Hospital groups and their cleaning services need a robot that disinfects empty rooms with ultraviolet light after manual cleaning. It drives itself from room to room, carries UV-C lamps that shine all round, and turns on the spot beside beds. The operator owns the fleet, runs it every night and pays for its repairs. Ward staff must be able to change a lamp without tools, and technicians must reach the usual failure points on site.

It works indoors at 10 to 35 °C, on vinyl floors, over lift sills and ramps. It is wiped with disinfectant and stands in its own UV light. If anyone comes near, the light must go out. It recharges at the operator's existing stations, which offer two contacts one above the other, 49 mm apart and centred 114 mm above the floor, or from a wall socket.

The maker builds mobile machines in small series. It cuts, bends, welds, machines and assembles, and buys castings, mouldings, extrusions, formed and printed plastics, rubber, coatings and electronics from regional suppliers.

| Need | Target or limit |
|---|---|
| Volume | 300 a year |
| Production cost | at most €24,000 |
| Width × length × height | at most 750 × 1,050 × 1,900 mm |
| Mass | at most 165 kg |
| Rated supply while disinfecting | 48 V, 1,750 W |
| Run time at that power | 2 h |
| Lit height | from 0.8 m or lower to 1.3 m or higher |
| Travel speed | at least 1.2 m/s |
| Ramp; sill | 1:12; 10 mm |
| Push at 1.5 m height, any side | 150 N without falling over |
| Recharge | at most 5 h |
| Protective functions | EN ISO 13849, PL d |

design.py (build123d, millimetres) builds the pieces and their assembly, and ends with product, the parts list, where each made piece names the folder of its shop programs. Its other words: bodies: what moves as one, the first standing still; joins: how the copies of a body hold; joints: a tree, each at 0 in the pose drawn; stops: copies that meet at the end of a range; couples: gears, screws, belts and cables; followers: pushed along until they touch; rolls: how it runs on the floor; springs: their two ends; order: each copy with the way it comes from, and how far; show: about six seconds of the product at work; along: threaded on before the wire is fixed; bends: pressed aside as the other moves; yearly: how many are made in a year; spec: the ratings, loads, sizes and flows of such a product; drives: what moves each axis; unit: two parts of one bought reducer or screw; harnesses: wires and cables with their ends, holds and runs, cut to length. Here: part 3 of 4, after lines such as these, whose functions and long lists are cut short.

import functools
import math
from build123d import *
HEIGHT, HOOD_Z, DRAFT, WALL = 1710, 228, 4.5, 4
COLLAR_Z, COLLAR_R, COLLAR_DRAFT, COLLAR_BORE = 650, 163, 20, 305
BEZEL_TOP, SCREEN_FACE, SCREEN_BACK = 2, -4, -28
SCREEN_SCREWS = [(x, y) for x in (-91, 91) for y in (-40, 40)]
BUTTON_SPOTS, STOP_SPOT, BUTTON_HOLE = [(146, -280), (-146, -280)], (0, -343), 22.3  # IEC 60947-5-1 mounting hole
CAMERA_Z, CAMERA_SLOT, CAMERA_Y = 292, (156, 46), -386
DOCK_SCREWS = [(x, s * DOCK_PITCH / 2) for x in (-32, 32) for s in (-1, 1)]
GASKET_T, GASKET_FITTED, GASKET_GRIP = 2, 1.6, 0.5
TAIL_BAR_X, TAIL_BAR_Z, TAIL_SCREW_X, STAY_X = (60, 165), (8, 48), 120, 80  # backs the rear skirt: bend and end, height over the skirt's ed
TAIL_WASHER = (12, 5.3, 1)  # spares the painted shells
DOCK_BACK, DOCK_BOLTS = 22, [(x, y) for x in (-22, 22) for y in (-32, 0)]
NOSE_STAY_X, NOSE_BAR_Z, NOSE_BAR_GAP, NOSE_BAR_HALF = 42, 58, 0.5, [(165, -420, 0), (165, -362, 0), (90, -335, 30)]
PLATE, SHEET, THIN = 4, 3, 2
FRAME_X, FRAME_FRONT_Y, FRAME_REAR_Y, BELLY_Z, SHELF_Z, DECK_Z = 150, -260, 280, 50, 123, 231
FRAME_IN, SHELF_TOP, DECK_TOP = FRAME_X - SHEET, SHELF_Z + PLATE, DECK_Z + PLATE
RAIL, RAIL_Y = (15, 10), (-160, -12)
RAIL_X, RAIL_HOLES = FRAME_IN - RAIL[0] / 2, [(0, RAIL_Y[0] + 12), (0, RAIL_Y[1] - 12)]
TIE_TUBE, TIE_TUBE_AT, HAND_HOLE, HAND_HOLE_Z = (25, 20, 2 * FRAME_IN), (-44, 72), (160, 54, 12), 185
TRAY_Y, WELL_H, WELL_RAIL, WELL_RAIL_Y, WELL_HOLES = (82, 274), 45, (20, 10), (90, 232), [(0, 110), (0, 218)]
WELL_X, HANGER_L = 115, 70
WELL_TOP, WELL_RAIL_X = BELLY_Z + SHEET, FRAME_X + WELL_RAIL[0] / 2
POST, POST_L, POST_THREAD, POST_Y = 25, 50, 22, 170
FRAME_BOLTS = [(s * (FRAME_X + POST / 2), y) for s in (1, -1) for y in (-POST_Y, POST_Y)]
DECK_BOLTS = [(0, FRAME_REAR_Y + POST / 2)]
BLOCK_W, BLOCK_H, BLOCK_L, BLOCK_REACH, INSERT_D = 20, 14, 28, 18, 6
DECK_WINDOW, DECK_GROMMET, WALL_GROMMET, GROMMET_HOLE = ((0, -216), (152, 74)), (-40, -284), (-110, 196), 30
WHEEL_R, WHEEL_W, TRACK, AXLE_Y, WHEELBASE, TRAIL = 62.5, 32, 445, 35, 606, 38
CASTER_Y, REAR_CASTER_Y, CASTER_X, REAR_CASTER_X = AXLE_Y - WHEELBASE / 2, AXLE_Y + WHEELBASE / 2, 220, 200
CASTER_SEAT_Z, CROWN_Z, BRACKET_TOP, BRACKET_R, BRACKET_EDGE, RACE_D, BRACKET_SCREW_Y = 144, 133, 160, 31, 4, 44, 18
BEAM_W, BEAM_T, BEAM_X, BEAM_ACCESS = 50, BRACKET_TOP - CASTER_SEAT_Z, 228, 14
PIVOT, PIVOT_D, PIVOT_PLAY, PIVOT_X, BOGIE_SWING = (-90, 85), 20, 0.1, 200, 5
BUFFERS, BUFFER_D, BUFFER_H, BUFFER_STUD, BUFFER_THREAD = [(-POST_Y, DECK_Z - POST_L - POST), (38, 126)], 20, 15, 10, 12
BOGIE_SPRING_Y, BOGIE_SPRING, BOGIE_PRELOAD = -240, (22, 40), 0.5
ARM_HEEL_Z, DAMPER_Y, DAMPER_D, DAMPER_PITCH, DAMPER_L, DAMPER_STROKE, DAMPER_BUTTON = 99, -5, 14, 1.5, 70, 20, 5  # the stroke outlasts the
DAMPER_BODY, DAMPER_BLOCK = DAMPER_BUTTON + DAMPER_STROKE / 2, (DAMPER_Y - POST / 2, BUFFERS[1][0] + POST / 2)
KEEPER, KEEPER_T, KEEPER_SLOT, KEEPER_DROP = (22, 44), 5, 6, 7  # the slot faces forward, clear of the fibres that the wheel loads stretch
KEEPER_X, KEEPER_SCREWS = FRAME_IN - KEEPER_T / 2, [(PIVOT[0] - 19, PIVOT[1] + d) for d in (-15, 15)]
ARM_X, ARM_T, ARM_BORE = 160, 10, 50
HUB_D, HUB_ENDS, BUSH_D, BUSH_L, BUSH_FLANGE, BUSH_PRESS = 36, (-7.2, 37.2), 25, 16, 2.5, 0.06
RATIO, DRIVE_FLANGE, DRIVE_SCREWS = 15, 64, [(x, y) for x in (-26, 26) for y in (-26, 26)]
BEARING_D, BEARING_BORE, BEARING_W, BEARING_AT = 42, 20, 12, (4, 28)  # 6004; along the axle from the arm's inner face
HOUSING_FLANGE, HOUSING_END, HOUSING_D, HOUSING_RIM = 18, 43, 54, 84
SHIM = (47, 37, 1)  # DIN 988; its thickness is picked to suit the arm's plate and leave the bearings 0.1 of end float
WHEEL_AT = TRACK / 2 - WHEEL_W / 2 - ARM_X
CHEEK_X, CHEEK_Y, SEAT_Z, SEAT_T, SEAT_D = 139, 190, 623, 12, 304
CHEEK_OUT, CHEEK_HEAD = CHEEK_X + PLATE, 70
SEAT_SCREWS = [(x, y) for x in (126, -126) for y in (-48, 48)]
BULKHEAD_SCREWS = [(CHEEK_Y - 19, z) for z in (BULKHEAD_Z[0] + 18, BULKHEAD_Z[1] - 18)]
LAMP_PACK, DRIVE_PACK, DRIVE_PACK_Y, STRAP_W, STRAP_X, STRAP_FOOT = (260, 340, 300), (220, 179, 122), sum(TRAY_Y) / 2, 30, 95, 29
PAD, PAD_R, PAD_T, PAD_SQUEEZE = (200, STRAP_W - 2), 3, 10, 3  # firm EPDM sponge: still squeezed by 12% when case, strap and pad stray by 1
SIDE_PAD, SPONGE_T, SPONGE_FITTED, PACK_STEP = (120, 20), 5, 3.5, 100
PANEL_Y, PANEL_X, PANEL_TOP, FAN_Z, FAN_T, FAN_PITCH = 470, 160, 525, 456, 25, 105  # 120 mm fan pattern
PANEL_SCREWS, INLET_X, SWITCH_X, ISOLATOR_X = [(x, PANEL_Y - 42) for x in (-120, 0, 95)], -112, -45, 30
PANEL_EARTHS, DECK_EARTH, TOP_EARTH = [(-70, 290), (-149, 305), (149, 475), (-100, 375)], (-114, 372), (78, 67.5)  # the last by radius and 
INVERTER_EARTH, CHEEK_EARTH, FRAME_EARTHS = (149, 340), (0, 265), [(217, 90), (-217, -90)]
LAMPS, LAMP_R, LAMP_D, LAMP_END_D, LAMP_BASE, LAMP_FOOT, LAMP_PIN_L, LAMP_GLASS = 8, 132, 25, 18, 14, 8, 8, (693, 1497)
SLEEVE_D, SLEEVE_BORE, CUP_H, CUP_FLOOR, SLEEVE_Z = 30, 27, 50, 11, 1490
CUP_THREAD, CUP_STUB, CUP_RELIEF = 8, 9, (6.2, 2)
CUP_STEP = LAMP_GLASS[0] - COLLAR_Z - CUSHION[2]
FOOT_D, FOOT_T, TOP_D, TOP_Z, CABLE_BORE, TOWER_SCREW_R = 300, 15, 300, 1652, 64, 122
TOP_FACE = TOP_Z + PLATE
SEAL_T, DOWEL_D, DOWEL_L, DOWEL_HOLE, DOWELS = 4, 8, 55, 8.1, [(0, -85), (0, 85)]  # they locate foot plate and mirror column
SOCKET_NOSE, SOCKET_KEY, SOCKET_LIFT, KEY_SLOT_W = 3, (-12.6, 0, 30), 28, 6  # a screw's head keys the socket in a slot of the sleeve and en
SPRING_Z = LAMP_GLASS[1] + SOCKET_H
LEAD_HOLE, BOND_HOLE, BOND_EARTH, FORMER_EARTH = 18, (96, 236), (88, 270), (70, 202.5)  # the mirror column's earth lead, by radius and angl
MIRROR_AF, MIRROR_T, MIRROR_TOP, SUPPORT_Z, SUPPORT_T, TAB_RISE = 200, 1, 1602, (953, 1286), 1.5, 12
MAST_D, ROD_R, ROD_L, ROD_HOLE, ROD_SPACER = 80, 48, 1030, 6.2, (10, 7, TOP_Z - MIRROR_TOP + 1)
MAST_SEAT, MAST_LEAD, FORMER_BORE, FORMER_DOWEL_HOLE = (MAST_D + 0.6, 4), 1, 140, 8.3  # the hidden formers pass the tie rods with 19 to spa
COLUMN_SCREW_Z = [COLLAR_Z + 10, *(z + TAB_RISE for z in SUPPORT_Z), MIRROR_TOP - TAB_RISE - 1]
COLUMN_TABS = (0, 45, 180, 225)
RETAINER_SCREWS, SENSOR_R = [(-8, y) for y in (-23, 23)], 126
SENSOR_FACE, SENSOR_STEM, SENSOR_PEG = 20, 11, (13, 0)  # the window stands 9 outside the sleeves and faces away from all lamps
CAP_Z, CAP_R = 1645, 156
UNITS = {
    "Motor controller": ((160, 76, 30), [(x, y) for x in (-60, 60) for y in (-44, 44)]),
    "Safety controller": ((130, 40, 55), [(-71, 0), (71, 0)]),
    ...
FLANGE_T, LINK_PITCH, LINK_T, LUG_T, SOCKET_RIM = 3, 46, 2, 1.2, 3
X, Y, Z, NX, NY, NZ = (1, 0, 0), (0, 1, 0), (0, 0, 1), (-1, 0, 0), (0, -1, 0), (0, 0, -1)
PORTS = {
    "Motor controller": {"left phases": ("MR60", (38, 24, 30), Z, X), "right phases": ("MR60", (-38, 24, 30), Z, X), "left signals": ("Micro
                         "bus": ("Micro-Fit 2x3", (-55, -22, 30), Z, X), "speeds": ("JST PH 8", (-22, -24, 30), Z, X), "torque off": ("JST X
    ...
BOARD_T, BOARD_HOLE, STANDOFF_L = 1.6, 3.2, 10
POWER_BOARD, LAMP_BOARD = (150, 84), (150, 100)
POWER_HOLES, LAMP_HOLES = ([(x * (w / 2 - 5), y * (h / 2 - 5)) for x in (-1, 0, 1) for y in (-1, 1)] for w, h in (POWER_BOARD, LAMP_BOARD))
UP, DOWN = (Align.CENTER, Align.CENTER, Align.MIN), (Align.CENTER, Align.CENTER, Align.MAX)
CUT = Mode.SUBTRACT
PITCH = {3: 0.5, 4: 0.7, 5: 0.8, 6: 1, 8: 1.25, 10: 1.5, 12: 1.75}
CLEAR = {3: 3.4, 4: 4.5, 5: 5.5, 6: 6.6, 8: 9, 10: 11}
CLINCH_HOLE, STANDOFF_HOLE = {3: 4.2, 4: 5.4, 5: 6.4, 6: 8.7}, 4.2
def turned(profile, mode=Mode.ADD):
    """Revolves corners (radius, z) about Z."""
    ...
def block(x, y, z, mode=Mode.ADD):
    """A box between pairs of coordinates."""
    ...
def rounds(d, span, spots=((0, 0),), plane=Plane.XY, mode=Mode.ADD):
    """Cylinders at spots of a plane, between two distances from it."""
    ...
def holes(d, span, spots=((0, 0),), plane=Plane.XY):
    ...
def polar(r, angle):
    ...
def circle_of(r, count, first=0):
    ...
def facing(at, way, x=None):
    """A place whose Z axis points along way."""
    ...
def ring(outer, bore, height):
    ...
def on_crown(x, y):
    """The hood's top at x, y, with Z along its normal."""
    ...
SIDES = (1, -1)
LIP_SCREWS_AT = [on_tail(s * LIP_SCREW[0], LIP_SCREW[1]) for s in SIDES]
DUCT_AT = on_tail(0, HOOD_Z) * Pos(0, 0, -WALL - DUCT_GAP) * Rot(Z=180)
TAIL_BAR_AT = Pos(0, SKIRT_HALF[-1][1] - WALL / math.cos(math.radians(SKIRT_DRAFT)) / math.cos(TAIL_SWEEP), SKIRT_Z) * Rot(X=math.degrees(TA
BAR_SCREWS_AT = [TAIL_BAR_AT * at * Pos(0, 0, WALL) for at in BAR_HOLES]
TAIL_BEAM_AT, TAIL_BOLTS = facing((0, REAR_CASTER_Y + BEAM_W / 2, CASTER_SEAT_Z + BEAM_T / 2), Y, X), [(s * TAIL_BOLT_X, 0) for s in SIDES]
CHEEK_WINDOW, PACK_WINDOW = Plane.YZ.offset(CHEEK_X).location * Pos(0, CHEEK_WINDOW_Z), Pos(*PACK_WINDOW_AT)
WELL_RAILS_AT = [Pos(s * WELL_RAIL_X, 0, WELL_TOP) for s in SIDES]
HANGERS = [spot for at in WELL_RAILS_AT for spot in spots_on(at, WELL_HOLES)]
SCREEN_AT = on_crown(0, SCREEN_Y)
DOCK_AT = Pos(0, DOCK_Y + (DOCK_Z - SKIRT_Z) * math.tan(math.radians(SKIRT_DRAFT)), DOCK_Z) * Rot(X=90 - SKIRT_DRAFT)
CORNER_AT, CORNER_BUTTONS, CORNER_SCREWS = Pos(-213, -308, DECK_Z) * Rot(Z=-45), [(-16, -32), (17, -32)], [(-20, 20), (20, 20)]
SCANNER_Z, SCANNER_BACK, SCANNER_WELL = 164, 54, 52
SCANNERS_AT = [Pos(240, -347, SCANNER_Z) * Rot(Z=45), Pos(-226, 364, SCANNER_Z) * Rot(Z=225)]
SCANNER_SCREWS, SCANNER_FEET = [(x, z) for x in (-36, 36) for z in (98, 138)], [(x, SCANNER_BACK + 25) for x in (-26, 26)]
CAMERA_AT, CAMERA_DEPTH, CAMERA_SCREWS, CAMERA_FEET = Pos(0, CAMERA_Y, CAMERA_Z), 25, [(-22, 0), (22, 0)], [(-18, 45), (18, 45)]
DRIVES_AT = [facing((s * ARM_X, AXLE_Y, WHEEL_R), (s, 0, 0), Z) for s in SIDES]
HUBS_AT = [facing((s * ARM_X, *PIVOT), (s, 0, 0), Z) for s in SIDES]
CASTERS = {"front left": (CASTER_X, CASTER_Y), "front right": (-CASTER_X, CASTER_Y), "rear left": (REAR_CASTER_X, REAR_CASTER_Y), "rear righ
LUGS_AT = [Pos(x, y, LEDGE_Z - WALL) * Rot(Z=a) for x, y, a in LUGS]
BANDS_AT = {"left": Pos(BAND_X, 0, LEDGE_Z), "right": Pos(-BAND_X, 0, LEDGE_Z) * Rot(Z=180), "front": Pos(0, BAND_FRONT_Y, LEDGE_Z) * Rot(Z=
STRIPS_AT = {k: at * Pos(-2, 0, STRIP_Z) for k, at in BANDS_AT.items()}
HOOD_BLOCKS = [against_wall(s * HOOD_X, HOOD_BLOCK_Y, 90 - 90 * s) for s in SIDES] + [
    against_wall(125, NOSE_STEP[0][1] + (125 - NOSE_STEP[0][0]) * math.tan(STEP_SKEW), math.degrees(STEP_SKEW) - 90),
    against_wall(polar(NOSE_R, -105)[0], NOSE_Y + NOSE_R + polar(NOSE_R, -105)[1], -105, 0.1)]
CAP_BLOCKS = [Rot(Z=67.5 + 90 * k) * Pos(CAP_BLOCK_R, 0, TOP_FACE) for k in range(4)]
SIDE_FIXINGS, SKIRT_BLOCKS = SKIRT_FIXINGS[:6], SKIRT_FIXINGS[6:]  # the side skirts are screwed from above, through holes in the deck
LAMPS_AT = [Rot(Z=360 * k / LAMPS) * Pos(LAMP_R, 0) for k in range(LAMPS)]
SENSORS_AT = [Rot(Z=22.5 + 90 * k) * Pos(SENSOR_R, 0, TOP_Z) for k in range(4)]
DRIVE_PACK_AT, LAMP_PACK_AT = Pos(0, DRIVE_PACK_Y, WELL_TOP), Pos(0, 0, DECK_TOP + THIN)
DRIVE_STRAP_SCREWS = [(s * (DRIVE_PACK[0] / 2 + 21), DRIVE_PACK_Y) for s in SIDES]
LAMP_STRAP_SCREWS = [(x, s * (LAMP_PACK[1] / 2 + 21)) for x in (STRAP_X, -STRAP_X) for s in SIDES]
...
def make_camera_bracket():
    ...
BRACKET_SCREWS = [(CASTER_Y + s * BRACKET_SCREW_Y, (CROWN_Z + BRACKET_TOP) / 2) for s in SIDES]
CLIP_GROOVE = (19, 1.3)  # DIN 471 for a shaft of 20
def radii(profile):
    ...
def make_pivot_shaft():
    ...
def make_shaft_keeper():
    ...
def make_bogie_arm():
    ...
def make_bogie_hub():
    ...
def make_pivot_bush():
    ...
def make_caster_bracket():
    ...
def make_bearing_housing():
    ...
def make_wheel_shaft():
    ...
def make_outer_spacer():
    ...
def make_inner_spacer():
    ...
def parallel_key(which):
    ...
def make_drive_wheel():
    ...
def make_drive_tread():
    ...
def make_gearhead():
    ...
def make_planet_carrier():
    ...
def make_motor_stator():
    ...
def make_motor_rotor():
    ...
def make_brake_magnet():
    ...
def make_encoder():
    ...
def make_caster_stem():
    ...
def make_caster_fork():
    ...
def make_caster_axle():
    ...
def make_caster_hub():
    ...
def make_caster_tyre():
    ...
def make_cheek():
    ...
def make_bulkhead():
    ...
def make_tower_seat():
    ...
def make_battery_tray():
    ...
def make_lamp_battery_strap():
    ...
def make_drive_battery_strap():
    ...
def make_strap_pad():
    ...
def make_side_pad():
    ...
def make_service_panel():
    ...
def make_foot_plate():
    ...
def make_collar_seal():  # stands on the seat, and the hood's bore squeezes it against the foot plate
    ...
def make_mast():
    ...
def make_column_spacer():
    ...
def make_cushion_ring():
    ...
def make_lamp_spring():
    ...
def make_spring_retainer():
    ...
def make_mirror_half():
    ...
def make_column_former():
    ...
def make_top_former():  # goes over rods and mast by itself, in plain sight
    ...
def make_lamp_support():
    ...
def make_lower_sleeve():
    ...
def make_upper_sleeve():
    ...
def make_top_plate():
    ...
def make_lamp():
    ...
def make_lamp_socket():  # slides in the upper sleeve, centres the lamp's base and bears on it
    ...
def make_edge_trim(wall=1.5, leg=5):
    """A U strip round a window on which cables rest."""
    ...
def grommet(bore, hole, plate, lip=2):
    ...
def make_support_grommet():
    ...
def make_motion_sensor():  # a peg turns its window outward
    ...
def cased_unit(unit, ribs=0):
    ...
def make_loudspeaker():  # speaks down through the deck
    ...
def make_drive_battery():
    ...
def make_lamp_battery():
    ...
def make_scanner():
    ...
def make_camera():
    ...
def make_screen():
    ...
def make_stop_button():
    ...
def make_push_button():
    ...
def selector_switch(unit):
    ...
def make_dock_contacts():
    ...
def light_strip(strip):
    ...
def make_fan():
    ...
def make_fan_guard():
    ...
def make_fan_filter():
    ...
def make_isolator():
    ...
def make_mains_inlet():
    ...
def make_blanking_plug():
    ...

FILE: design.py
# Standard parts

def socket_screw(m, length, kind="cap"):
    """ISO 4762 cap, ISO 7380 button or ISO 10642 countersunk screw."""
    if kind == "cap":
        top, r, key = m, {3: 2.75, 4: 3.5, 5: 4.25, 6: 5, 8: 6.5, 10: 8}[m], 0.8 * m
        head = [(m / 2, 0), (r, 0), (r, 0.9 * m), (r - 0.1 * m, m)]
    elif kind == "button":
        top, r, key = 0.55 * m, {3: 2.85, 4: 3.8, 5: 4.75, 6: 5.25}[m], 0.6 * m
        head = [(m / 2, 0), (r, 0), (r, 0.08 * m), (0.8 * r, 0.38 * m, m / 2), (0.4 * r, top)]
    else:
        top, key = 0, 0.6 * m
        head = [(m / 2, -0.62 * m), (1.12 * m, 0)]
    with BuildPart() as p:
        turned([(0, -length), (m / 2 - 0.4, -length), (m / 2, 0.4 - length), *head, (0, top)])
        with BuildSketch(Plane.XY.offset(top)):
            RegularPolygon(key / 2, 6, major_radius=False)
        extrude(amount=-0.4 * m, mode=CUT)
    return p.part


def make_column_screw():
    with BuildPart() as p:
        turned([(0, -9.5), (0.3, -9.5), (1.45, -7.2), (1.45, 0), (2.75, 0), (2.75, 2.4, 1), (0, 2.4)])
    return p.part


def hex_nut(m, across, height):
    with BuildPart() as p:
        with BuildSketch():
            RegularPolygon(across / 2, 6, major_radius=False)
            Circle(m / 2, mode=CUT)
        extrude(amount=height)
    return p.part


def lock_nut(m):
    """ISO 10511."""
    across, flats, collar, height = {4: (7, 3.2, 6.2, 5), 6: (10, 5.2, 8.8, 7)}[m]
    with BuildPart() as p:
        add(hex_nut(m, across, flats))
        add(ring(collar, m, height))
    return p.part


def make_circlip():
    with BuildPart() as p:
        add(ring(25, CLIP_GROOVE[0], 1.2))
        block((0, -15), (-1.5, 1.5), (0, 2), CUT)
    return p.part


def buffer(d, height):
    with BuildPart() as p:
        turned([(0, -BUFFER_STUD), (3, -BUFFER_STUD), (3, 0), (d / 2, 0), (d / 2, height, 1), (0, height)])
    return p.part


def make_damper_body():
    with BuildPart() as p:
        rounds(DAMPER_D, (DAMPER_BODY, DAMPER_BODY + DAMPER_L))
        chamfer(p.edges().filter_by(GeomType.CIRCLE), 0.8)
        holes(4.06, (DAMPER_BODY, DAMPER_BODY + 20))
        holes(10.06, (DAMPER_BODY + 20, DAMPER_BODY + 50))
    return p.part


def make_damper_rod():
    piston = DAMPER_BODY + 20 + DAMPER_STROKE / 2
    with BuildPart() as p:
        turned([(0, 0), (5, 0, 4), (5, DAMPER_BUTTON), (2, DAMPER_BUTTON), (2, piston), (5, piston), (5, piston + 6), (0, piston + 6)])
    return p.part


def make_flange_screw():
    with BuildPart() as p:
        add(socket_screw(5, 12, "button"))
        add(ring(11.8, 5, 1))
    return p.part


def make_insert():
    with BuildPart() as p:
        rounds(INSERT_D, (0, -8))
        holes(5, (0, -8))
    return p.part


def clinch_nut(m):
    body, height = {3: (6.3, 1.5), 4: (7.9, 2), 5: (8.7, 2), 6: (11, 4)}[m]
    with BuildPart() as p:
        turned(radii([(m, -0.9), (CLINCH_HOLE[m], -0.9), (CLINCH_HOLE[m], 0), (body, 0), (body, height), (m, height)]))
    return p.part

def stud(d, span):
    with BuildPart() as p:
        rounds(d, span)
    return p.part


def make_dowel():
    with BuildPart() as p:
        rounds(DOWEL_D, (0, DOWEL_L))
        chamfer(p.edges().filter_by(GeomType.CIRCLE), 0.8)
    return p.part


def make_link_bar():
    with BuildPart() as p:
        with BuildSketch():
            SlotCenterToCenter(LINK_PITCH, 16, rotation=90)
        extrude(amount=LINK_T)
        holes(CLEAR[6], (0, LINK_T), [(0, s * LINK_PITCH / 2) for s in SIDES])
    return p.part


def bare_board(size, spots):
    with BuildPart() as p:
        Box(*size, BOARD_T, align=UP)
        holes(BOARD_HOLE, (0, BOARD_T), spots)
    return p.part


def make_power_board():
    return bare_board(POWER_BOARD, POWER_HOLES)


def make_lamp_board():
    return bare_board(LAMP_BOARD, LAMP_HOLES)


def placed(piece, places):
    return [place * piece for place in places]


def pattern(places, spots, z=0, flip=False):
    """The spots of each place, at a height over it."""
    return [at * Pos(x, y, z) * Rot(X=180 * flip) for at in (places if isinstance(places, list) else [places]) for x, y in spots]


def port_at(unit, at, port):
    _, spot, out, row = PORTS[unit][port]
    return at * facing(spot, out, row)


def chain_studs(chain):
    return [port_at("Fuse", at, port) for at in chain for port in ("in", "out")]


HERE = Location()
LINK_STUDS = chain_studs(DRIVE_CHAIN)[1:5] + chain_studs(LAMP_CHAIN)[1:5]
EARTH_STUDS = [*(facing((x, PANEL_Y - THIN, z), NY, X) for x, z in PANEL_EARTHS), Pos(*DECK_EARTH, DECK_TOP), *(Pos(*polar(*spot), TOP_FACE) for spot in (TOP_EARTH, BOND_EARTH)),
               Pos(*polar(*FORMER_EARTH), COLUMN_SCREW_Z[-1] + TAB_RISE), facing((INVERTER_EARTH[0], PANEL_Y - THIN, INVERTER_EARTH[1]), NY, X),
               *(turn * facing((CHEEK_OUT, *CHEEK_EARTH), X) for turn in CHEEKS_AT), *(Pos(*spot, DECK_TOP) for spot in FRAME_EARTHS)]
EARTH_SHEETS = [("Service panel-1", THIN)] * 4 + [("Deck-1", PLATE), ("Top plate-1", PLATE), ("Top plate-1", PLATE), ("Top former-1", THIN), ("Service panel-1", THIN)]
EARTH_SHEETS += [(sheet, PLATE) for sheet in ("Cheek-1", "Cheek-2", "Deck-1", "Deck-1")]
RING_STUDS = [*chain_studs(DRIVE_CHAIN)[::5], *(port_at(unit, at, port) for unit, at in (("Motor controller", UNIT_AT["Motor controller"]), ("Drive battery", DRIVE_PACK_AT)) for port in ("plus", "minus")),
              *chain_studs(LAMP_CHAIN)[::5], *(port_at(unit, at, port) for unit, at in (("Inverter", UNIT_AT["Inverter"]), ("Lamp battery", LAMP_PACK_AT)) for port in ("plus", "minus")),
              *(port_at("Isolator", ISOLATOR_AT, port) for port in ("in", "out")), port_at("Inverter", UNIT_AT["Inverter"], "earth")]
CASTERS_AT = [Pos(*spot) for spot in CASTERS.values()]
CASTER_AXLES = [at * facing((0, -TRAIL, WHEEL_R), X) for at in CASTERS_AT]
BLOCKS_AT = SKIRT_BLOCKS + HOOD_BLOCKS + CAP_BLOCKS
EARTH_WASHER, MIRROR_WASHER = (11, 6.4, 0.7), (6, 3.2, 0.4)  # the small ones bite through the mirror's anodising
COLUMN_SCREWS_AT = [Rot(Z=a) * facing((MIRROR_AF / 2 + under, 0, z), X) for a in COLUMN_TABS for z, under in zip(COLUMN_SCREW_Z, (0, SUPPORT_T, SUPPORT_T, MIRROR_WASHER[2]))]
GUARDS_AT = pattern(FANS_AT, [(0, 0)], -THIN - FAN_T, True)
CORNER_FACE = CORNER_AT * Rot(X=90)
BUFFERS_AT = [Pos(s * (FRAME_X + POST / 2), *spot) for s in SIDES for spot in BUFFERS]
BOGIE_SPRINGS_AT = [Pos(s * (FRAME_X + POST / 2), BOGIE_SPRING_Y, BRACKET_TOP + BOGIE_SPRING[1] - BOGIE_PRELOAD) for s in SIDES]
DAMPERS_AT = [Pos(s * (FRAME_X + POST / 2), DAMPER_Y, ARM_HEEL_Z) for s in SIDES]
SIDE_PADS_AT = [DRIVE_PACK_AT * facing((0, s * (DRIVE_PACK[1] / 2 + SPONGE_FITTED), 25), (0, -s, 0), X) for s in SIDES]
SIDE_PADS_AT += [LAMP_PACK_AT * facing((s * (LAMP_PACK[0] / 2 + SPONGE_FITTED), y, 16), (-s, 0, 0), Y) for s in SIDES for y in (-95, 95)]
RAILS_AT = [Pos(s * RAIL_X, 0, SHELF_Z - RAIL[1]) for s in SIDES]

if __name__ == "__main__":
    assembly = Compound(children=[
        Pos(0, 0, BELLY_Z) * make_battery_well(),  # Battery well-1
        *placed(make_side_wall(), [Plane.YZ.offset(x).location for x in (FRAME_IN, -FRAME_X)]),  # Side wall
        Plane.XZ.offset(-FRAME_REAR_Y).location * make_end_wall(),  # End wall-1
        facing((-FRAME_IN, *TIE_TUBE_AT), X) * make_tie_tube(),  # Tie tube-1
        *placed(make_shelf_rail(), RAILS_AT),  # Shelf rail
        *placed(make_well_rail(), WELL_RAILS_AT),  # Well rail
        *placed(stud(6, (0, -HANGER_L)), pattern(HERE, HANGERS, BELLY_Z - 4 + HANGER_L)),  # Hanger rod
        *placed(lock_nut(6), pattern(HERE, HANGERS, WELL_TOP + WELL_RAIL[1])),  # Hanger nut
        *placed(make_tail_stay(), [Plane.YZ.offset(s * STAY_X - PLATE / 2).location for s in SIDES]),  # Tail stay
        TAIL_BAR_AT * make_tail_bar(),  # Tail bar-1
        TAIL_BEAM_AT * make_tail_beam(),  # Tail beam-1
        *placed(socket_screw(8, 30), pattern(TAIL_BEAM_AT, TAIL_BOLTS, BEAM_T)),  # Tail bolt
        *placed(ring(*TAIL_WASHER), LIP_SCREWS_AT + BAR_SCREWS_AT),  # Tail washer
        *placed(socket_screw(5, 10, "button"), pattern(LIP_SCREWS_AT + BAR_SCREWS_AT, [(0, 0)], TAIL_WASHER[2])),  # Tail screw
        HERE * make_shelf(),  # Shelf-1
        *placed(make_nose_stay(), [Plane.YZ.offset(s * NOSE_STAY_X - PLATE / 2).location for s in SIDES]),  # Nose stay
        Pos(0, 0, NOSE_BAR_Z) * make_nose_bar(),  # Nose bar-1
        DOCK_AT * Pos(0, 0, -DOCK_BACK - PLATE) * make_dock_bracket(),  # Dock bracket-1
        *placed(socket_screw(4, 12, "button"), pattern(DOCK_AT, DOCK_BOLTS, -DOCK_BACK - PLATE, True)),  # Dock screw
        *placed(socket_screw(4, 16), pattern(RAILS_AT, RAIL_HOLES, 0, True)),  # Shelf screw
        Pos(0, REAR_CASTER_Y, CASTER_SEAT_Z) * make_caster_beam(),  # Caster beam-1
        *placed(make_deck_post(), pattern(HERE, FRAME_BOLTS + DECK_BOLTS, DECK_Z)),  # Deck post
        *placed(make_buffer_block(), [at for pair in zip(BUFFERS_AT[::2], BOGIE_SPRINGS_AT) for at in pair]),  # Buffer block
        *placed(make_damper_block(), pattern(BUFFERS_AT[1::2], [(0, -BUFFERS[1][0])])),  # Damper block
        *placed(make_outrigger(), LUGS_AT[:2] + LUGS_AT[3:5]),  # Outrigger
        *placed(make_skirt_lug(), [LUGS_AT[2], *LUGS_AT[5:]]),  # Skirt lug
        facing((0, *PIVOT), X, Y) * make_pivot_shaft(),  # Pivot shaft-1
        Plane.YZ.offset(FRAME_IN - KEEPER_T).location * make_shaft_keeper(),  # Shaft keeper-1
        *placed(socket_screw(5, 8, "button"), pattern(Plane.YZ.location, KEEPER_SCREWS, FRAME_X)),  # Button screw M5x8
        *placed(buffer(BUFFER_D, BUFFER_H), pattern(BUFFERS_AT, [(0, 0)], 0, True)),  # Bogie buffer
        *placed(buffer(*BOGIE_SPRING), pattern(BOGIE_SPRINGS_AT, [(0, 0)], 0, True)),  # Bogie spring
        *placed(make_damper_body(), DAMPERS_AT),  # Damper body
        *placed(make_damper_rod(), DAMPERS_AT),  # Damper rod
        *placed(hex_nut(DAMPER_D, 17, 5), pattern(DAMPERS_AT, [(0, 0)], BUFFERS[1][1] + POST - ARM_HEEL_Z)),  # Damper nut
        *placed(make_bogie_arm(), [Plane.YZ.offset(x).location for x in (ARM_X, -ARM_X - ARM_T)]),  # Bogie arm
        *placed(make_bogie_hub(), HUBS_AT),  # Bogie hub
        *placed(make_pivot_bush(), [at * end for at in HUBS_AT for end in (Pos(0, 0, HUB_ENDS[1]), Pos(0, 0, HUB_ENDS[0]) * Rot(X=180))]),  # Pivot bush
        *placed(ring(30, 8.4, 3), pattern(HUBS_AT, [(0, 0)], PIVOT_X - ARM_X) + pattern(DRIVES_AT, [(0, 0)], WHEEL_AT + WHEEL_W)),  # End washer
        *placed(socket_screw(8, 16), pattern(HUBS_AT, [(0, 0)], PIVOT_X - ARM_X + 3) + pattern(DRIVES_AT, [(0, 0)], WHEEL_AT + WHEEL_W + 3)),  # End screw
        *placed(make_caster_bracket(), [at * Pos(0, 0, CROWN_Z) * turn for at, turn in zip(CASTERS_AT, CHEEKS_AT)]),  # Caster bracket
        *placed(socket_screw(8, 25), [facing((s * ARM_X, *spot), (-s, 0, 0)) for s in SIDES for spot in BRACKET_SCREWS]),  # Bracket screw
        *placed(make_caster_stem(), CASTERS_AT),  # Caster stem
        *placed(make_caster_fork(), CASTERS_AT),  # Caster fork
        *placed(make_caster_axle(), CASTER_AXLES),  # Caster axle
        *placed(make_caster_hub(), CASTER_AXLES),  # Caster hub
        *placed(make_caster_tyre(), CASTER_AXLES),  # Caster tyre
        *placed(make_gearhead(), DRIVES_AT),  # Gearhead
        *placed(make_planet_carrier(), DRIVES_AT),  # Planet carrier
        *placed(make_motor_stator(), DRIVES_AT),  # Motor stator
        *placed(make_motor_rotor(), DRIVES_AT),  # Motor rotor
        *placed(make_brake_magnet(), DRIVES_AT),  # Brake magnet
        *placed(ring(44, 10, 4), pattern(DRIVES_AT, [(0, 0)], -123)),  # Brake disc
        *placed(make_encoder(), DRIVES_AT),  # Encoder
        *placed(ring(30, 10, 2), pattern(DRIVES_AT, [(0, 0)], -148)),  # Encoder disc
        *placed(ring(*SHIM), pattern(DRIVES_AT, [(0, 0)], BEARING_AT[0] - SHIM[2])),  # Shim ring
        *placed(make_bearing_housing(), DRIVES_AT),  # Bearing housing
        *placed(socket_screw(5, 25), pattern(DRIVES_AT, DRIVE_SCREWS, HOUSING_FLANGE)),  # Drive screw
        *placed(ring(BEARING_D, 27.1, BEARING_W), [at * Pos(0, 0, z) for at in DRIVES_AT for z in BEARING_AT]),  # Bearing outer ring
        *placed(ring(27, BEARING_BORE, BEARING_W), [at * Pos(0, 0, z) for at in DRIVES_AT for z in BEARING_AT]),  # Bearing inner ring
        *placed(make_outer_spacer(), pattern(DRIVES_AT, [(0, 0)], BEARING_AT[0] + BEARING_W)),  # Outer spacer
        *placed(make_inner_spacer(), pattern(DRIVES_AT, [(0, 0)], BEARING_AT[0] + BEARING_W)),  # Inner spacer
        *placed(make_wheel_shaft(), DRIVES_AT),  # Wheel shaft
        *placed(make_circlip(), pattern(DRIVES_AT, [(0, 0)], BEARING_AT[0] - 1.2)),  # Circlip
        *placed(parallel_key("gear"), DRIVES_AT),  # Gear key
        *placed(parallel_key("wheel"), DRIVES_AT),  # Wheel key
        *placed(make_drive_wheel(), pattern(DRIVES_AT, [(0, 0)], WHEEL_AT)),  # Drive wheel
        *placed(make_drive_tread(), pattern(DRIVES_AT, [(0, 0)], WHEEL_AT)),  # Drive tread
        *placed(ring(STANDOFF_HOLE, 3, STANDOFF_L), pattern(POWER_BOARD_PLACE, POWER_HOLES, -STANDOFF_L) + pattern(LAMP_BOARD_PLACE, LAMP_HOLES, -STANDOFF_L)),  # Standoff
        POWER_BOARD_PLACE * make_power_board(),  # Power board-1
        LAMP_BOARD_PLACE * make_lamp_board(),  # Lamp board-1
        *placed(socket_screw(3, 8, "button"), pattern(POWER_BOARD_PLACE, POWER_HOLES, BOARD_T) + pattern(LAMP_BOARD_PLACE, LAMP_HOLES, BOARD_T) + pattern(LAMPS_AT, RETAINER_SCREWS, TOP_FACE + PLATE)
                + pattern(INLET_AT, INLET_SCREWS, FLANGE_T)),  # Button screw M3x8
        UNIT_AT["Motor controller"] * cased_unit("Motor controller", 5),  # Motor controller-1
        UNIT_AT["Safety controller"] * cased_unit("Safety controller"),  # Safety controller-1
        UNIT_AT["Computer"] * cased_unit("Computer", 7),  # Computer-1
        UNIT_AT["Router"] * cased_unit("Router"),  # Router-1
        UNIT_AT["Loudspeaker"] * make_loudspeaker(),  # Loudspeaker-1
        UNIT_AT["Inverter"] * cased_unit("Inverter", 14),  # Inverter-1
        UNIT_AT["Charger"] * cased_unit("Charger"),  # Charger-1
        DRIVE_CHAIN[0] * cased_unit("Fuse"),  # Drive fuse-1
        LAMP_CHAIN[0] * cased_unit("Fuse"),  # Main fuse-1
        *placed(cased_unit("Contactor"), DRIVE_CHAIN[1:] + LAMP_CHAIN[1:]),  # Contactor
        *placed(make_link_bar(), [at * Pos(0, -LINK_PITCH / 2) for at in LINK_STUDS[::2]]),  # Link bar
        *placed(lock_nut(6), pattern(LINK_STUDS, [(0, 0)], LINK_T) + pattern(RING_STUDS, [(0, 0)], LUG_T) + pattern(EARTH_STUDS, [(0, 0)], LUG_T + EARTH_WASHER[2])),  # Terminal nut
        *placed(socket_screw(4, 8), [spot for unit, at in SHELF_UNITS + DECK_UNITS for spot in pattern(at, UNITS[unit][1], FLANGE_T)]),  # Unit screw
        *placed(socket_screw(4, 10), pattern(BALLASTS_AT, UNITS["Ballast"][1], FLANGE_T)),  # Ballast screw
        DRIVE_PACK_AT * make_drive_battery(),  # Drive battery-1
        DRIVE_PACK_AT * make_drive_battery_strap(),  # Drive battery strap-1
        Pos(0, 0, DECK_Z) * make_deck(),  # Deck-1
        *placed(socket_screw(10, 20), pattern(HERE, DECK_BOLTS, DECK_TOP) + pattern(HERE, FRAME_BOLTS, DECK_TOP + PLATE)),  # Deck bolt
        *placed(clinch_nut(6), pattern(HERE, DRIVE_STRAP_SCREWS, BELLY_Z, True) + pattern(HERE, DECK_NUTS, DECK_Z, True) + pattern(HERE, HANGERS, BELLY_Z, True)),  # Clinch nut M6
        *placed(grommet(GROMMET_HOLE - 4, GROMMET_HOLE, PLATE), pattern(Plane.XZ.location, [WALL_GROMMET], -FRAME_FRONT_Y - PLATE) + pattern(HERE, [DECK_GROMMET], DECK_Z)),  # Cable grommet
        CORNER_AT * make_corner_panel(),  # Corner panel-1
        *placed(clinch_nut(5), pattern(CORNER_AT, CORNER_SCREWS, -SHEET, True) + pattern(SIDE_FIXINGS, [(0, 0)], -WALL - PLATE, True)),  # Clinch nut M5
        CORNER_FACE * Pos(*CORNER_BUTTONS[0]) * make_push_button(),  # Reset button-1
        CORNER_FACE * Pos(*CORNER_BUTTONS[1]) * selector_switch("Key switch"),  # Key switch-1
        *placed(ring(28, 22, 4), pattern(CORNER_FACE, CORNER_BUTTONS, -SHEET, True) + pattern([on_crown(*spot) for spot in (STOP_SPOT, *BUTTON_SPOTS)], [(0, 0)], -WALL - 0.05, True)
                + pattern(SWITCH_AT, [(0, 0)], -THIN, True)),  # Ring nut
        *placed(make_scanner(), SCANNERS_AT),  # Scanner
        *placed(make_scanner_bracket(), SCANNERS_AT),  # Scanner bracket
        *placed(socket_screw(5, 10, "button"), [at * facing((x, SCANNER_BACK + SHEET, z), Y) for at in SCANNERS_AT for x, z in SCANNER_SCREWS] + pattern(CORNER_AT, CORNER_SCREWS, PLATE)),  # Button screw M5x10
        CAMERA_AT * make_camera(),  # Camera-1
        CAMERA_AT * make_camera_bracket(),  # Camera bracket-1
        *placed(socket_screw(6, 12), pattern(HERE, DRIVE_STRAP_SCREWS, BELLY_Z + SHEET + THIN) + pattern(SCANNERS_AT, SCANNER_FEET, DECK_TOP + SHEET - SCANNER_Z) + pattern(CAMERA_AT, CAMERA_FEET, DECK_TOP + THIN - CAMERA_Z)
                + pattern(HERE, LAMP_STRAP_SCREWS, DECK_TOP + 2 * THIN) + pattern(HERE, PANEL_SCREWS, DECK_TOP + THIN)),  # Cap screw M6x12
        Pos(0, 0, DECK_TOP) * make_battery_tray(),  # Battery tray-1
        LAMP_PACK_AT * make_lamp_battery(),  # Lamp battery-1
        *placed(make_lamp_battery_strap(), [LAMP_PACK_AT * Pos(s * STRAP_X, 0) * Rot(Z=90) for s in SIDES]),  # Lamp battery strap
        *placed(make_strap_pad(), [DRIVE_PACK_AT * Pos(0, 0, DRIVE_PACK[2] - PAD_SQUEEZE)] + [LAMP_PACK_AT * Pos(s * STRAP_X, 0, LAMP_PACK[2] - PAD_SQUEEZE) * Rot(Z=90) for s in SIDES]),  # Strap pad
        *placed(make_side_pad(), SIDE_PADS_AT),  # Side pad
        HERE * make_service_panel(),  # Service panel-1
        *placed(make_fan(), FANS_AT),  # Fan
        *placed(make_fan_filter(), FANS_AT),  # Fan filter
        *placed(make_fan_guard(), GUARDS_AT),  # Fan guard
        HERE * make_tail_duct(),  # Tail duct-1
        DUCT_AT * make_duct_gasket(),  # Duct gasket-1
        *placed(socket_screw(4, 40, "button"), pattern(FANS_AT, FAN_SCREWS, 4)),  # Fan screw
        *placed(lock_nut(4), pattern(GUARDS_AT, FAN_SCREWS, 4)),  # Fan nut
        INLET_AT * make_mains_inlet(),  # Mains inlet-1
        *placed(clinch_nut(3), pattern(INLET_AT, INLET_SCREWS, -THIN, True)),  # Clinch nut M3
        ISOLATOR_AT * make_isolator(),  # Isolator-1
        SWITCH_AT * selector_switch("Button"),  # Main switch-1
        *placed(stud(6, (0, 15)), [at * Pos(0, 0, -t) for at, (_, t) in zip(EARTH_STUDS, EARTH_SHEETS)]),  # Earth stud
        *placed(ring(*EARTH_WASHER), pattern(EARTH_STUDS, [(0, 0)], LUG_T)),  # Toothed washer
        *placed(make_cheek(), CHEEKS_AT),  # Cheek
        *placed(make_edge_trim(), [*(turn * CHEEK_WINDOW for turn in CHEEKS_AT), Pos(0, 0, DECK_Z) * PACK_WINDOW]),  # Edge trim
        *placed(make_bulkhead(), CHEEKS_AT),  # Bulkhead
        *placed(socket_screw(4, 8, "button"), [CAMERA_AT * facing((x, CAMERA_DEPTH + THIN, z), Y) for x, z in CAMERA_SCREWS] + pattern(ISOLATOR_AT, ISOLATOR_SCREWS)
                + [turn * facing((CHEEK_OUT, s * y, z), X) for turn in CHEEKS_AT for s in SIDES for y, z in BULKHEAD_SCREWS]),  # Button screw M4x8
        *placed(clinch_nut(4), [turn * facing((CHEEK_X, *spot), NX) for turn in CHEEKS_AT for spot in BALLAST_SCREWS]
                + [turn * facing((s * (CHEEK_X - THIN), -y, z), (-s, 0, 0)) for turn in CHEEKS_AT for s in SIDES for y, z in BULKHEAD_SCREWS]),  # Clinch nut M4
        *placed(cased_unit("Ballast"), BALLASTS_AT),  # Ballast
        Pos(0, 0, SEAT_Z) * make_tower_seat(),  # Tower seat-1
        *placed(socket_screw(6, 14), pattern(HERE, SEAT_SCREWS, SEAT_Z - PLATE, True)),  # Seat screw
        Pos(0, 0, COLLAR_Z - FOOT_T) * make_foot_plate(),  # Foot plate-1
        *placed(make_dowel(), pattern(HERE, DOWELS, SEAT_Z)),  # Dowel
        Pos(0, 0, COLLAR_Z - FOOT_T) * make_collar_seal(),  # Collar seal-1
        Pos(0, 0, COLLAR_Z - FOOT_T) * grommet(CABLE_BORE - 6, CABLE_BORE, FOOT_T - MAST_SEAT[1], 3),  # Foot grommet-1
        Pos(0, 0, TOP_Z) * grommet(CABLE_BORE - 6, CABLE_BORE, PLATE, 3),  # Head grommet-1
        *placed(socket_screw(6, 25, "button"), pattern(HERE, circle_of(TOWER_SCREW_R, 8, 22.5), COLLAR_Z)),  # Tower screw
        *placed(make_lower_sleeve(), pattern(LAMPS_AT, [(0, 0)], COLLAR_Z)),  # Lower sleeve
        Pos(0, 0, COLLAR_Z - MAST_SEAT[1]) * make_mast(),  # Mast-1
        *placed(stud(6, (0, -ROD_L)), pattern(HERE, circle_of(ROD_R, 4), COLLAR_Z - FOOT_T + ROD_L)),  # Tie rod
        *placed(lock_nut(6), pattern(HERE, circle_of(ROD_R, 4), TOP_FACE)),  # Tie rod nut
        *placed(make_mirror_half(), pattern(CHEEKS_AT, [(0, 0)], COLLAR_Z)),  # Mirror half
        *placed(make_column_former(), [Pos(0, 0, z + TAB_RISE) for z in COLUMN_SCREW_Z[:-1]]),  # Column former
        Pos(0, 0, COLUMN_SCREW_Z[-1] + TAB_RISE) * make_top_former(),  # Top former-1
        *placed(make_column_spacer(), pattern(HERE, circle_of(ROD_R, 4), MIRROR_TOP - 1)),  # Column spacer
        *placed(make_lamp_support(), [Pos(0, 0, z) for z in SUPPORT_Z]),  # Lamp support
        *placed(make_column_screw(), COLUMN_SCREWS_AT),  # Column screw
        *placed(ring(*MIRROR_WASHER), pattern(COLUMN_SCREWS_AT[3::4], [(0, 0)], -MIRROR_WASHER[2])),  # Mirror washer
        *placed(make_support_grommet(), [at * Pos(0, 0, z) for z in SUPPORT_Z for at in LAMPS_AT]),  # Support grommet
        Pos(0, 0, TOP_Z) * make_top_plate(),  # Top plate-1
        *placed(make_upper_sleeve(), pattern(LAMPS_AT, [(0, 0)], SLEEVE_Z)),  # Upper sleeve
        *placed(make_cushion_ring(), pattern(LAMPS_AT, [(0, 0)], COLLAR_Z + CUP_STEP)),  # Cushion ring
        *placed(make_lamp(), LAMPS_AT),  # Lamp
        *placed(make_lamp_socket(), pattern(LAMPS_AT, [(0, 0)], LAMP_GLASS[1])),  # Socket
        *placed(socket_screw(3, 6), [at * Pos(0, 0, LAMP_GLASS[1]) * facing(SOCKET_KEY, NX) for at in LAMPS_AT]),  # Key screw
        *placed(make_lamp_spring(), pattern(LAMPS_AT, [(0, 0)], SPRING_Z)),  # Lamp spring
        *placed(make_spring_retainer(), pattern(LAMPS_AT, [(0, 0)], TOP_FACE)),  # Spring retainer
        *placed(grommet(8, LEAD_HOLE, PLATE, 1.5), pattern(LAMPS_AT, [(0, 0)], TOP_FACE) + [Pos(*polar(*BOND_HOLE), TOP_Z)]),  # Lead grommet

        *placed(make_motion_sensor(), SENSORS_AT),  # Motion sensor
        *placed(hex_nut(10, 16, 5), pattern(SENSORS_AT, [(0, 0)], PLATE)),  # Sensor nut
        Pos(0, 0, CAP_Z) * make_cap(),  # Cap-1
        HERE * make_rear_cover(),  # Rear cover-1
        HERE * make_hood(),  # Hood-1
        HERE * make_seam_seal(),  # Seam seal-1
        HERE * make_grip_cup(),  # Grip cup-1
        HERE * make_camera_bezel(),  # Camera bezel-1
        SCREEN_AT * make_screen_bezel(),  # Screen bezel-1
        SCREEN_AT * make_screen(),  # Screen-1
        on_crown(*STOP_SPOT) * make_stop_button(),  # Stop button-1
        *placed(make_push_button(), [on_crown(*spot) for spot in BUTTON_SPOTS]),  # Push button
        HERE * make_left_skirt(),  # Left skirt-1
        HERE * make_right_skirt(),  # Right skirt-1
        HERE * make_front_skirt(),  # Front skirt-1
        HERE * make_rear_skirt(),  # Rear skirt-1
        *placed(make_flange_screw(), SIDE_FIXINGS),  # Skirt screw
        plug_place() * make_blanking_plug(),  # Blanking plug-1
        DOCK_AT * Pos(0, 0, GASKET_FITTED - GASKET_T) * make_dock_gasket(),  # Dock gasket-1
        DOCK_AT * Pos(0, 0, GASKET_FITTED) * make_dock_plate(),  # Dock plate-1
        DOCK_AT * make_dock_contacts(),  # Dock contacts-1
        *placed(socket_screw(3, 12, "button"), pattern(DOCK_AT, DOCK_SCREWS, GASKET_FITTED + THIN) + pattern(SCREEN_AT, SCREEN_SCREWS, BEZEL_TOP)),  # Trim screw
        BANDS_AT["left"] * make_left_band(),  # Left band-1
        BANDS_AT["right"] * make_right_band(),  # Right band-1
        BANDS_AT["front"] * make_front_band(),  # Front band-1
        BANDS_AT["rear"] * make_rear_band(),  # Rear band-1
        *placed(light_strip("Side LED strip"), [STRIPS_AT["left"], STRIPS_AT["right"]]),  # Side LED strip
        *placed(light_strip("End LED strip"), [STRIPS_AT["front"], STRIPS_AT["rear"]]),  # End LED strip
        *placed(make_fixing_block(), BLOCKS_AT),  # Fixing block
        *placed(make_insert(), pattern(BLOCKS_AT, [(0, 0)], 0, True)),  # Insert
        *placed(socket_screw(5, 16, "button"), pattern(SKIRT_BLOCKS, [(0, 0)], -WALL - PLATE, True) + pattern(HOOD_BLOCKS + CAP_BLOCKS, [(0, 0)], -PLATE, True)),  # Cover screw
    ])


# Parts list

def made(material, finish, *names, **more):
    return {name: {"folder": name.lower().replace(" ", "_"), "material": material, "finish": finish, **more} for name in names}


def bought(what, material, finish, grams, **more):
    return {"bought": what, "material": material, "finish": finish, "grams": grams, **more}


def thread(d, start, way, length, male=False, pitch=None):
    return {"male": male, "d": d, "pitch": pitch or PITCH[d], "from": list(start), "to": list(Vector(start) + Vector(way) * length)}


def studs(unit):
    return [thread(6, at, out, 10, True) for kind, at, out, _ in PORTS[unit].values() if kind == "ring M6"]


STEEL, ALU, BENT_ALU, TUBE_ALU, STAINLESS = "mild steel S235", "aluminium 6061-T6", "aluminium 5052-H32", "aluminium 6063-T6", "stainless steel 304"
FRAME_STEEL = "structural steel S355"
PIVOT_STEEL = "alloy steel 42CrMo4"  # bright bar, sold quenched and tempered to 28 to 32 HRC
WHITE, BLACK, DARK = "#f2f2f0 paint", "#1b1b1e paint", "#202226 plastic"
GEARMOTOR = "planetary gearbox 15:1 with hollow output 16, brushless motor 24 V 230 W 0.64 Nm at 3450 rpm, spring-applied brake 24 V 0.8 Nm and 1024-line encoder"
CASTER = "swivel castor 125 x 32, double ball race, sealed wheel bearings, stem M12 with hexagon socket 6, 100 kg"
DRIVE_WHEEL = "drive wheel 125 x 32, polyurethane on aluminium, bore 20 H7 with keyway, 150 kg"
DAMPER = "hydraulic damper M14 x 1.5, stroke 20, 1100 N at 20 mm/s inward, overload valve 1300 N, returns by itself"
BUTTON_THREAD = [thread(22, (0, 0, 0), NZ, 14, True, 1)]
PIECES = {
    **made(FRAME_STEEL, BLACK, "Side wall", "Bogie arm"),
    **made(STEEL, BLACK, "Battery well", "End wall", "Tie tube", "Shelf rail", "Shelf", "Caster beam", "Deck post", "Buffer block", "Outrigger", "Skirt lug"),
    **made(STEEL, BLACK, "Deck", "Corner panel", "Scanner bracket", "Bogie hub", "Well rail", "Tail stay", "Tail bar", "Tail beam"),
    **made(STEEL, BLACK, "Damper block", "Nose stay", "Nose bar", "Dock bracket"),
    **made(STEEL, "zinc steel", "Shaft keeper", "Camera bracket", "Battery tray", "Lamp battery strap", "Drive battery strap", "Service panel"),
    **made(PIVOT_STEEL, "steel", "Pivot shaft"),
    **made("steel C45", "steel", "Wheel shaft"),
    **made(STEEL, "steel", "Outer spacer", "Inner spacer"),
    **made("phosphor bronze", "bronze", "Pivot bush"),
    **made("copper", "tin", "Link bar"),
    **made(ALU, "aluminium", "Bearing housing", "Tower seat"),
    **made(ALU, "#24252b paint", "Caster bracket"),
    **made(TUBE_ALU, BLACK, "Mast", "Column spacer"),
    **made(ALU, WHITE, "Foot plate", threads=[thread(d, (*spot, FOOT_T), NZ, FOOT_T) for d, spots in ((CUP_THREAD, circle_of(LAMP_R, LAMPS)), (6, circle_of(ROD_R, 4))) for spot in spots]),
    **made(BENT_ALU, "aluminium", "Cheek", "Bulkhead", "Column former", "Top former", "Spring retainer"),
    **made(BENT_ALU, "polished aluminium", "Mirror half"),
    **made(STAINLESS, "stainless steel", "Lamp support", "Top plate", "Lamp spring"),
    **made(STAINLESS, "polished stainless steel", "Upper sleeve"),
    **made(STAINLESS, "polished stainless steel", "Lower sleeve", threads=[thread(CUP_THREAD, (0, 0, -CUP_RELIEF[1]), NZ, CUP_STUB - CUP_RELIEF[1], True)]),
    **made("ABS", WHITE, "Hood", "Cap", "Left skirt", "Right skirt", "Front skirt", "Rear skirt", "Dock plate"),
    **made("ABS", "#d2d0d6 paint", "Rear cover"),
    **made("ABS", "white plastic", "Fixing block"),
    **made("PA12", WHITE, "Screen bezel", "Grip cup"),
    **made("PA12", "#b9b2ac paint", "Camera bezel"),
    **made("PA12", DARK, "Tail duct"),
    **made("PC", "#f6ab4e plastic", "Left band", "Right band", "Front band", "Rear band"),
    **made("silicone", "white rubber", "Cushion ring", "Dock gasket"),
    **made("foam", "black rubber", "Strap pad", "Side pad", "Duct gasket"),  # closed-cell EPDM sponge
    **made("FR4", "green", "Power board", "Lamp board"),
    # Screws, tie rods, buffers and caster stems that have no lock nut go into metal with medium threadlocker, which is no join here
    **{name: {"bought": size} for name, size in {
        "Button screw M3x8": "ISO7380 M3x8", "Button screw M4x8": "ISO7380 M4x8", "Fan screw": "ISO7380 M4x40", "Button screw M5x8": "ISO7380 M5x8",
        "Button screw M5x10": "ISO7380 M5x10", "Cover screw": "ISO7380 M5x16", "Unit screw": "ISO4762 M4x8", "Ballast screw": "ISO4762 M4x10", "Shelf screw": "ISO4762 M4x16", "Drive screw": "ISO4762 M5x25",
        "Cap screw M6x12": "ISO4762 M6x12", "Seat screw": "ISO4762 M6x14", "End screw": "ISO4762 M8x16", "Bracket screw": "ISO4762 M8x25", "Deck bolt": "ISO4762 M10x20",
        "Hanger rod": f"ROD M6x{HANGER_L}", "Hanger nut": "ISO7040 M6", "Tail bolt": "ISO4762 M8x30", "Dock screw": "ISO7380 M4x12", "Key screw": "ISO4762 M3x6",
        "Dowel": f"ISO2338 {DOWEL_D}x{DOWEL_L}", "Column screw": "TAPPING 2.9x9.5", "Tie rod": f"ROD M6x{ROD_L}", "Tie rod nut": "ISO7040 M6", "Terminal nut": "ISO7040 M6", "Fan nut": "ISO10511 M4",
        "Sensor nut": "ISO4035 M10x1", "Insert": "INSERT M5x8", **{f"Clinch nut M{m}": f"CLINCH M{m}" for m in CLINCH_HOLE}, "Standoff": "STANDOFF M3x10", "Earth stud": "STUD M6x15",
        "Bearing outer ring": "BEARING 6004", "Bearing inner ring": "BEARING 6004"}.items()},
    "Tower screw": {"bought": "ISO7380 M6x25", "finish": "stainless steel"},
    "Tail screw": {"bought": "ISO7380 M5x10", "finish": "stainless steel"},
    "Trim screw": {"bought": "ISO7380 M3x12", "finish": "stainless steel"},
    "End washer": bought("shaft end washer 8.4 x 30 x 3", "steel", "zinc steel", 15),
    "Skirt screw": bought("flanged button head screw ISO 7380-2 M5 x 12", "steel", "zinc steel", 3, threads=[thread(5, (0, 0, 0), NZ, 12, True)]),
    "Toothed washer": bought("toothed lock washer DIN 6798 A 6.4", "spring steel", "zinc steel", 0.4),
    "Tail washer": bought("rubber washer 12 x 5.3 x 1, EPDM 80 Shore A", "rubber EPDM", "white rubber", 0.1),
    "Mirror washer": bought("toothed lock washer DIN 6798 A 3.2", "spring steel", "zinc steel", 0.05),
    "Shim ring": bought("shim ring DIN 988 37 x 47 x 1", "steel", "steel", 5),
    "Circlip": bought("circlip DIN 471 20 x 1.2", "spring steel", "blackened steel", 1.5),
    "Gear key": bought("parallel key DIN 6885 A 5 x 5 x 22", "steel", "steel", 4),
    "Wheel key": bought("parallel key DIN 6885 A 6 x 6 x 22", "steel", "steel", 6),
    "Bogie buffer": bought("urethane rubber buffer 20 x 15, 90 Shore A, steel stud M6 x 10", "rubber", "black rubber", 12, threads=[thread(6, (0, 0, 0), NZ, BUFFER_STUD, True)]),
    "Bogie spring": bought("microcellular polyurethane buffer 22 x 40, 160 N at 13.5 mm, steel stud M6 x 10", "polyurethane foam", "#d8c58a plastic", 14, threads=[thread(6, (0, 0, 0), NZ, BUFFER_STUD, True)]),
    "Damper body": bought(DAMPER, "steel", "blackened steel", 60, threads=[thread(DAMPER_D, (0, 0, DAMPER_BODY), Z, DAMPER_L, True, DAMPER_PITCH)]),
    "Damper rod": bought(DAMPER, "steel", "chrome", 10),
    "Damper nut": bought("thin lock nut M14 x 1.5, 17 across", "steel", "blackened steel", 4, threads=[thread(DAMPER_D, (0, 0, 0), Z, 5, pitch=DAMPER_PITCH)]),
    "Caster stem": bought(CASTER, "steel", "zinc steel", 100, threads=[thread(12, (0, 0, CASTER_SEAT_Z), Z, 15, True)]),
    "Caster fork": bought(CASTER, "PA6-GF30", "#63666c plastic", 160),
    "Caster axle": bought(CASTER, "steel", "#b5ae62 paint", 25),
    "Caster hub": bought(CASTER, "PA6", "#3c3e48 plastic", 260),
    "Caster tyre": bought(CASTER, "TPE", "#55565a plastic", 140),
    "Gearhead": bought(GEARMOTOR, "steel", "steel", 620, threads=[thread(5, (*spot, 0), NZ, 10) for spot in DRIVE_SCREWS]),
    "Planet carrier": bought(GEARMOTOR, "steel", "steel", 400),
    "Motor stator": bought(GEARMOTOR, "steel", BLACK, 950),
    "Motor rotor": bought(GEARMOTOR, "steel", "steel", 340),
    "Brake magnet": bought(GEARMOTOR, "steel", "zinc steel", 310),
    "Brake disc": bought(GEARMOTOR, "steel", "steel", 35),
    "Encoder": bought(GEARMOTOR, "PC", DARK, 30),
    "Encoder disc": bought(GEARMOTOR, "aluminium", "aluminium", 3),
    "Drive wheel": bought(DRIVE_WHEEL, "aluminium", "aluminium", 370),
    "Drive tread": bought(DRIVE_WHEEL, "TPU", "#6a6b70 plastic", 140),
    "Motor controller": bought("two-channel brushless motor controller 24 V 2 x 20 A with brake output, precharge input, looped-through encoder and Hall lines, safe torque off and RS-485", "aluminium", "aluminium", 480, threads=studs("Motor controller")),
    "Safety controller": bought("two-channel safety controller 24 V, PL d, with contactor monitoring, two-axis speed monitor, test output and Ethernet", "PC", "#e8c020 plastic", 320),
    "Computer": bought("passively cooled navigation computer 24 V 30 W", "aluminium", BLACK, 700),
    "Router": bought("wireless LAN router 24 V 4 W with inner aerials", "aluminium", "aluminium", 130),
    "Loudspeaker": bought("cased loudspeaker 8 ohm 3 W", "ABS", DARK, 70),
    "Inverter": bought("sine inverter 48 V to 230 V 2000 W with fused outputs, precharge, neutral bonded to its earth stud and 30 mA residual-current trip", "aluminium", "#3a5f9e paint", 4600, threads=studs("Inverter")),
    "Charger": bought("lithium charger 230 V 6 A with mains fuse, reverse-blocking dock input, RS-485 and mains-present contact, 1250 W shared by outputs 58 V 20 A and 29 V 15 A, auxiliary output 24 V 1 A", "aluminium", "aluminium", 2600),
    "Ballast": bought("twin preheat ballast 230 V for two 180 W amalgam tubes, with a fault output for each and an isolated 2 mA enable input that is off when open", "aluminium", "aluminium", 1150),
    "Drive fuse": bought("fuse 30 A 58 V in a stud holder", "PBT-GF30", DARK, 70, threads=studs("Fuse")),
    "Main fuse": bought("fuse 50 A 80 V in a stud holder", "PBT-GF30", DARK, 70, threads=studs("Fuse")),
    "Contactor": bought("sealed DC contactor 100 A, coil 24 V 0.15 A with suppressor and mirror contact", "PBT-GF30", DARK, 190, threads=studs("Contactor")),
    "Isolator": bought("battery isolator switch 60 V 100 A with brass inserts", "PA6-GF30", "#b8261c plastic", 160, threads=studs("Isolator") + [thread(4, (*spot, -THIN), NZ, 9) for spot in ISOLATOR_SCREWS]),
    "Mains inlet": bought("mains inlet IEC 60320 C14 250 V 10 A", "PA6", DARK, 14),
    "Drive battery": bought("lithium battery pack 24 V 40 Ah with protection board, thermistor, remote on-off input, 20 A fused charge input, 10 A fused control output and 2 A fused unswitched output", "ABS", "#2c3138 plastic", 8000, threads=studs("Drive battery")),
    "Lamp battery": bought("lithium battery pack 48 V 90 Ah with protection board, thermistor, charge gauge on isolated RS-485 and 25 A fused charge input", "steel", "#2c3138 paint", 39000, threads=studs("Lamp battery")),
    "Fan": bought("fan 120 x 25, 24 V 6 W", "PBT-GF30", DARK, 175),
    "Fan guard": bought("finger guard for a 120 mm fan", "ABS", DARK, 35),
    "Fan filter": bought("mesh dust filter and finger guard for a 120 mm fan", "ABS", DARK, 30),
    "Cable grommet": bought("rubber grommet 30 x 4, bore 26", "rubber", "black rubber", 3),
    "Edge trim": bought("silicone grommet strip for 4 mm sheet, 250 long", "silicone", "black rubber", 8),
    "Support grommet": bought("split silicone grommet 32 x 1.5, bore 27", "silicone", "white rubber", 3),
    "Lead grommet": bought("silicone grommet 18 x 4, bore 8", "silicone", "black rubber", 2),
    "Head grommet": bought("silicone grommet 64 x 4, bore 58", "silicone", "black rubber", 11),
    "Foot grommet": bought("silicone grommet 64 x 11, bore 58", "silicone", "black rubber", 15),
    "Collar seal": bought("self-adhesive closed-cell silicone sponge sealing strip 15 x 4, bevelled, joined to a ring of bore 300", "silicone foam", "white rubber", 23),
    "Seam seal": bought("self-adhesive silicone lip sealing strip, angle 24 x 28 x 2.5, 1130 long", "silicone", "#4a4a4e rubber", 150),
    "Blanking plug": bought("blanking plug 10", "PA6", "#8d8d90 plastic", 1),
    "Scanner": bought("safety laser scanner 270 degrees 24 V 6 W with range data by Ethernet", "aluminium", "#131315 plastic", 1200, threads=[thread(5, (x, SCANNER_BACK, z), NY, 9) for x, z in SCANNER_SCREWS]),
    "Camera": bought("stereo depth camera, USB 5 V 3 W", "aluminium", "#15171a plastic", 110, threads=[thread(4, (x, CAMERA_DEPTH, z), NY, 8) for x, z in CAMERA_SCREWS]),
    "Screen": bought("7 inch touch screen 24 V 5 W, RS-485, with brass inserts", "ABS", "#23262e plastic", 480, threads=[thread(3, (*spot, SCREEN_FACE), NZ, 7) for spot in SCREEN_SCREWS]),
    "Stop button": bought("emergency stop switch 22 mm, three break contacts", "PA6", "#c01824 plastic", 35, threads=BUTTON_THREAD),
    "Push button": bought("push button switch 22 mm", "PA6", "#1d2030 plastic", 22, threads=BUTTON_THREAD),
    "Reset button": bought("yellow push button switch 22 mm", "PA6", "#d9a514 plastic", 22, threads=BUTTON_THREAD),
    "Key switch": bought("key switch 22 mm, brake release, one make and one break contact, key free only with the brakes on", "PA6", "#34353b plastic", 25, threads=BUTTON_THREAD),
    "Main switch": bought("selector switch 22 mm, on and off", "PA6", "#34353b plastic", 25, threads=BUTTON_THREAD),
    "Ring nut": bought("ring nut M22 x 1", "PA6", DARK, 2, threads=[thread(22, (0, 0, 0), Z, 4, pitch=1)]),
    "Dock contacts": bought("two-pole charging contact block 60 V 40 A with 30 A fuse and brass inserts", "PA6-GF30", DARK, 190, threads=[thread(3, (*spot, -WALL), NZ, 9) for spot in DOCK_SCREWS]
                            + [thread(4, (*spot, -DOCK_BACK), Z, 9) for spot in DOCK_BOLTS]),
    "Side LED strip": bought("RGB LED strip 24 V 5 W in aluminium channel, 410 long", "aluminium", "#ffb04a plastic", 50),
    "End LED strip": bought("RGB LED strip 24 V 3 W in aluminium channel, 280 long", "aluminium", "#ffb04a plastic", 30),
    "Lamp": bought("UV-C amalgam lamp 254 nm 180 W, ozone-free quartz 25 x 826, base G10q", "glass", "#6d8cff plastic", 250),
    "Socket": bought("ceramic four-pin socket G10q 600 V with PTFE lead and brass insert M3", "ceramic", "white plastic", 40, threads=[thread(3, SOCKET_KEY, X, 7)]),
    "Motion sensor": bought("infrared motion sensor 24 V, 85 C, metal case with silicon side window, 120 x 55 degrees, output high while nothing moves, self-test input, stem M10 x 1",
                            "aluminium", BLACK, 22, threads=[thread(10, (0, 0, 0), Z, SENSOR_STEM, True, 1)]),
}


# Bodies, joints and joins

def copies(name, first, last=None):
    return [f"{name}-{k}" for k in range(first, (last or first) + 1)]


def each(k, *names):
    return [f"{name}-{k}" for name in names]


SIDE_NAMES = ("left", "right")
MOTOR_FIXED, MOTOR_TURNING = ("Gearhead", "Motor stator", "Brake magnet", "Encoder"), ("Motor rotor", "Brake disc", "Encoder disc")
CASTER_PARTS = ("Caster stem", "Caster fork", "Caster axle", "Caster hub", "Caster tyre")
BODIES, JOINTS, JOINS = {"chassis": []}, [], []
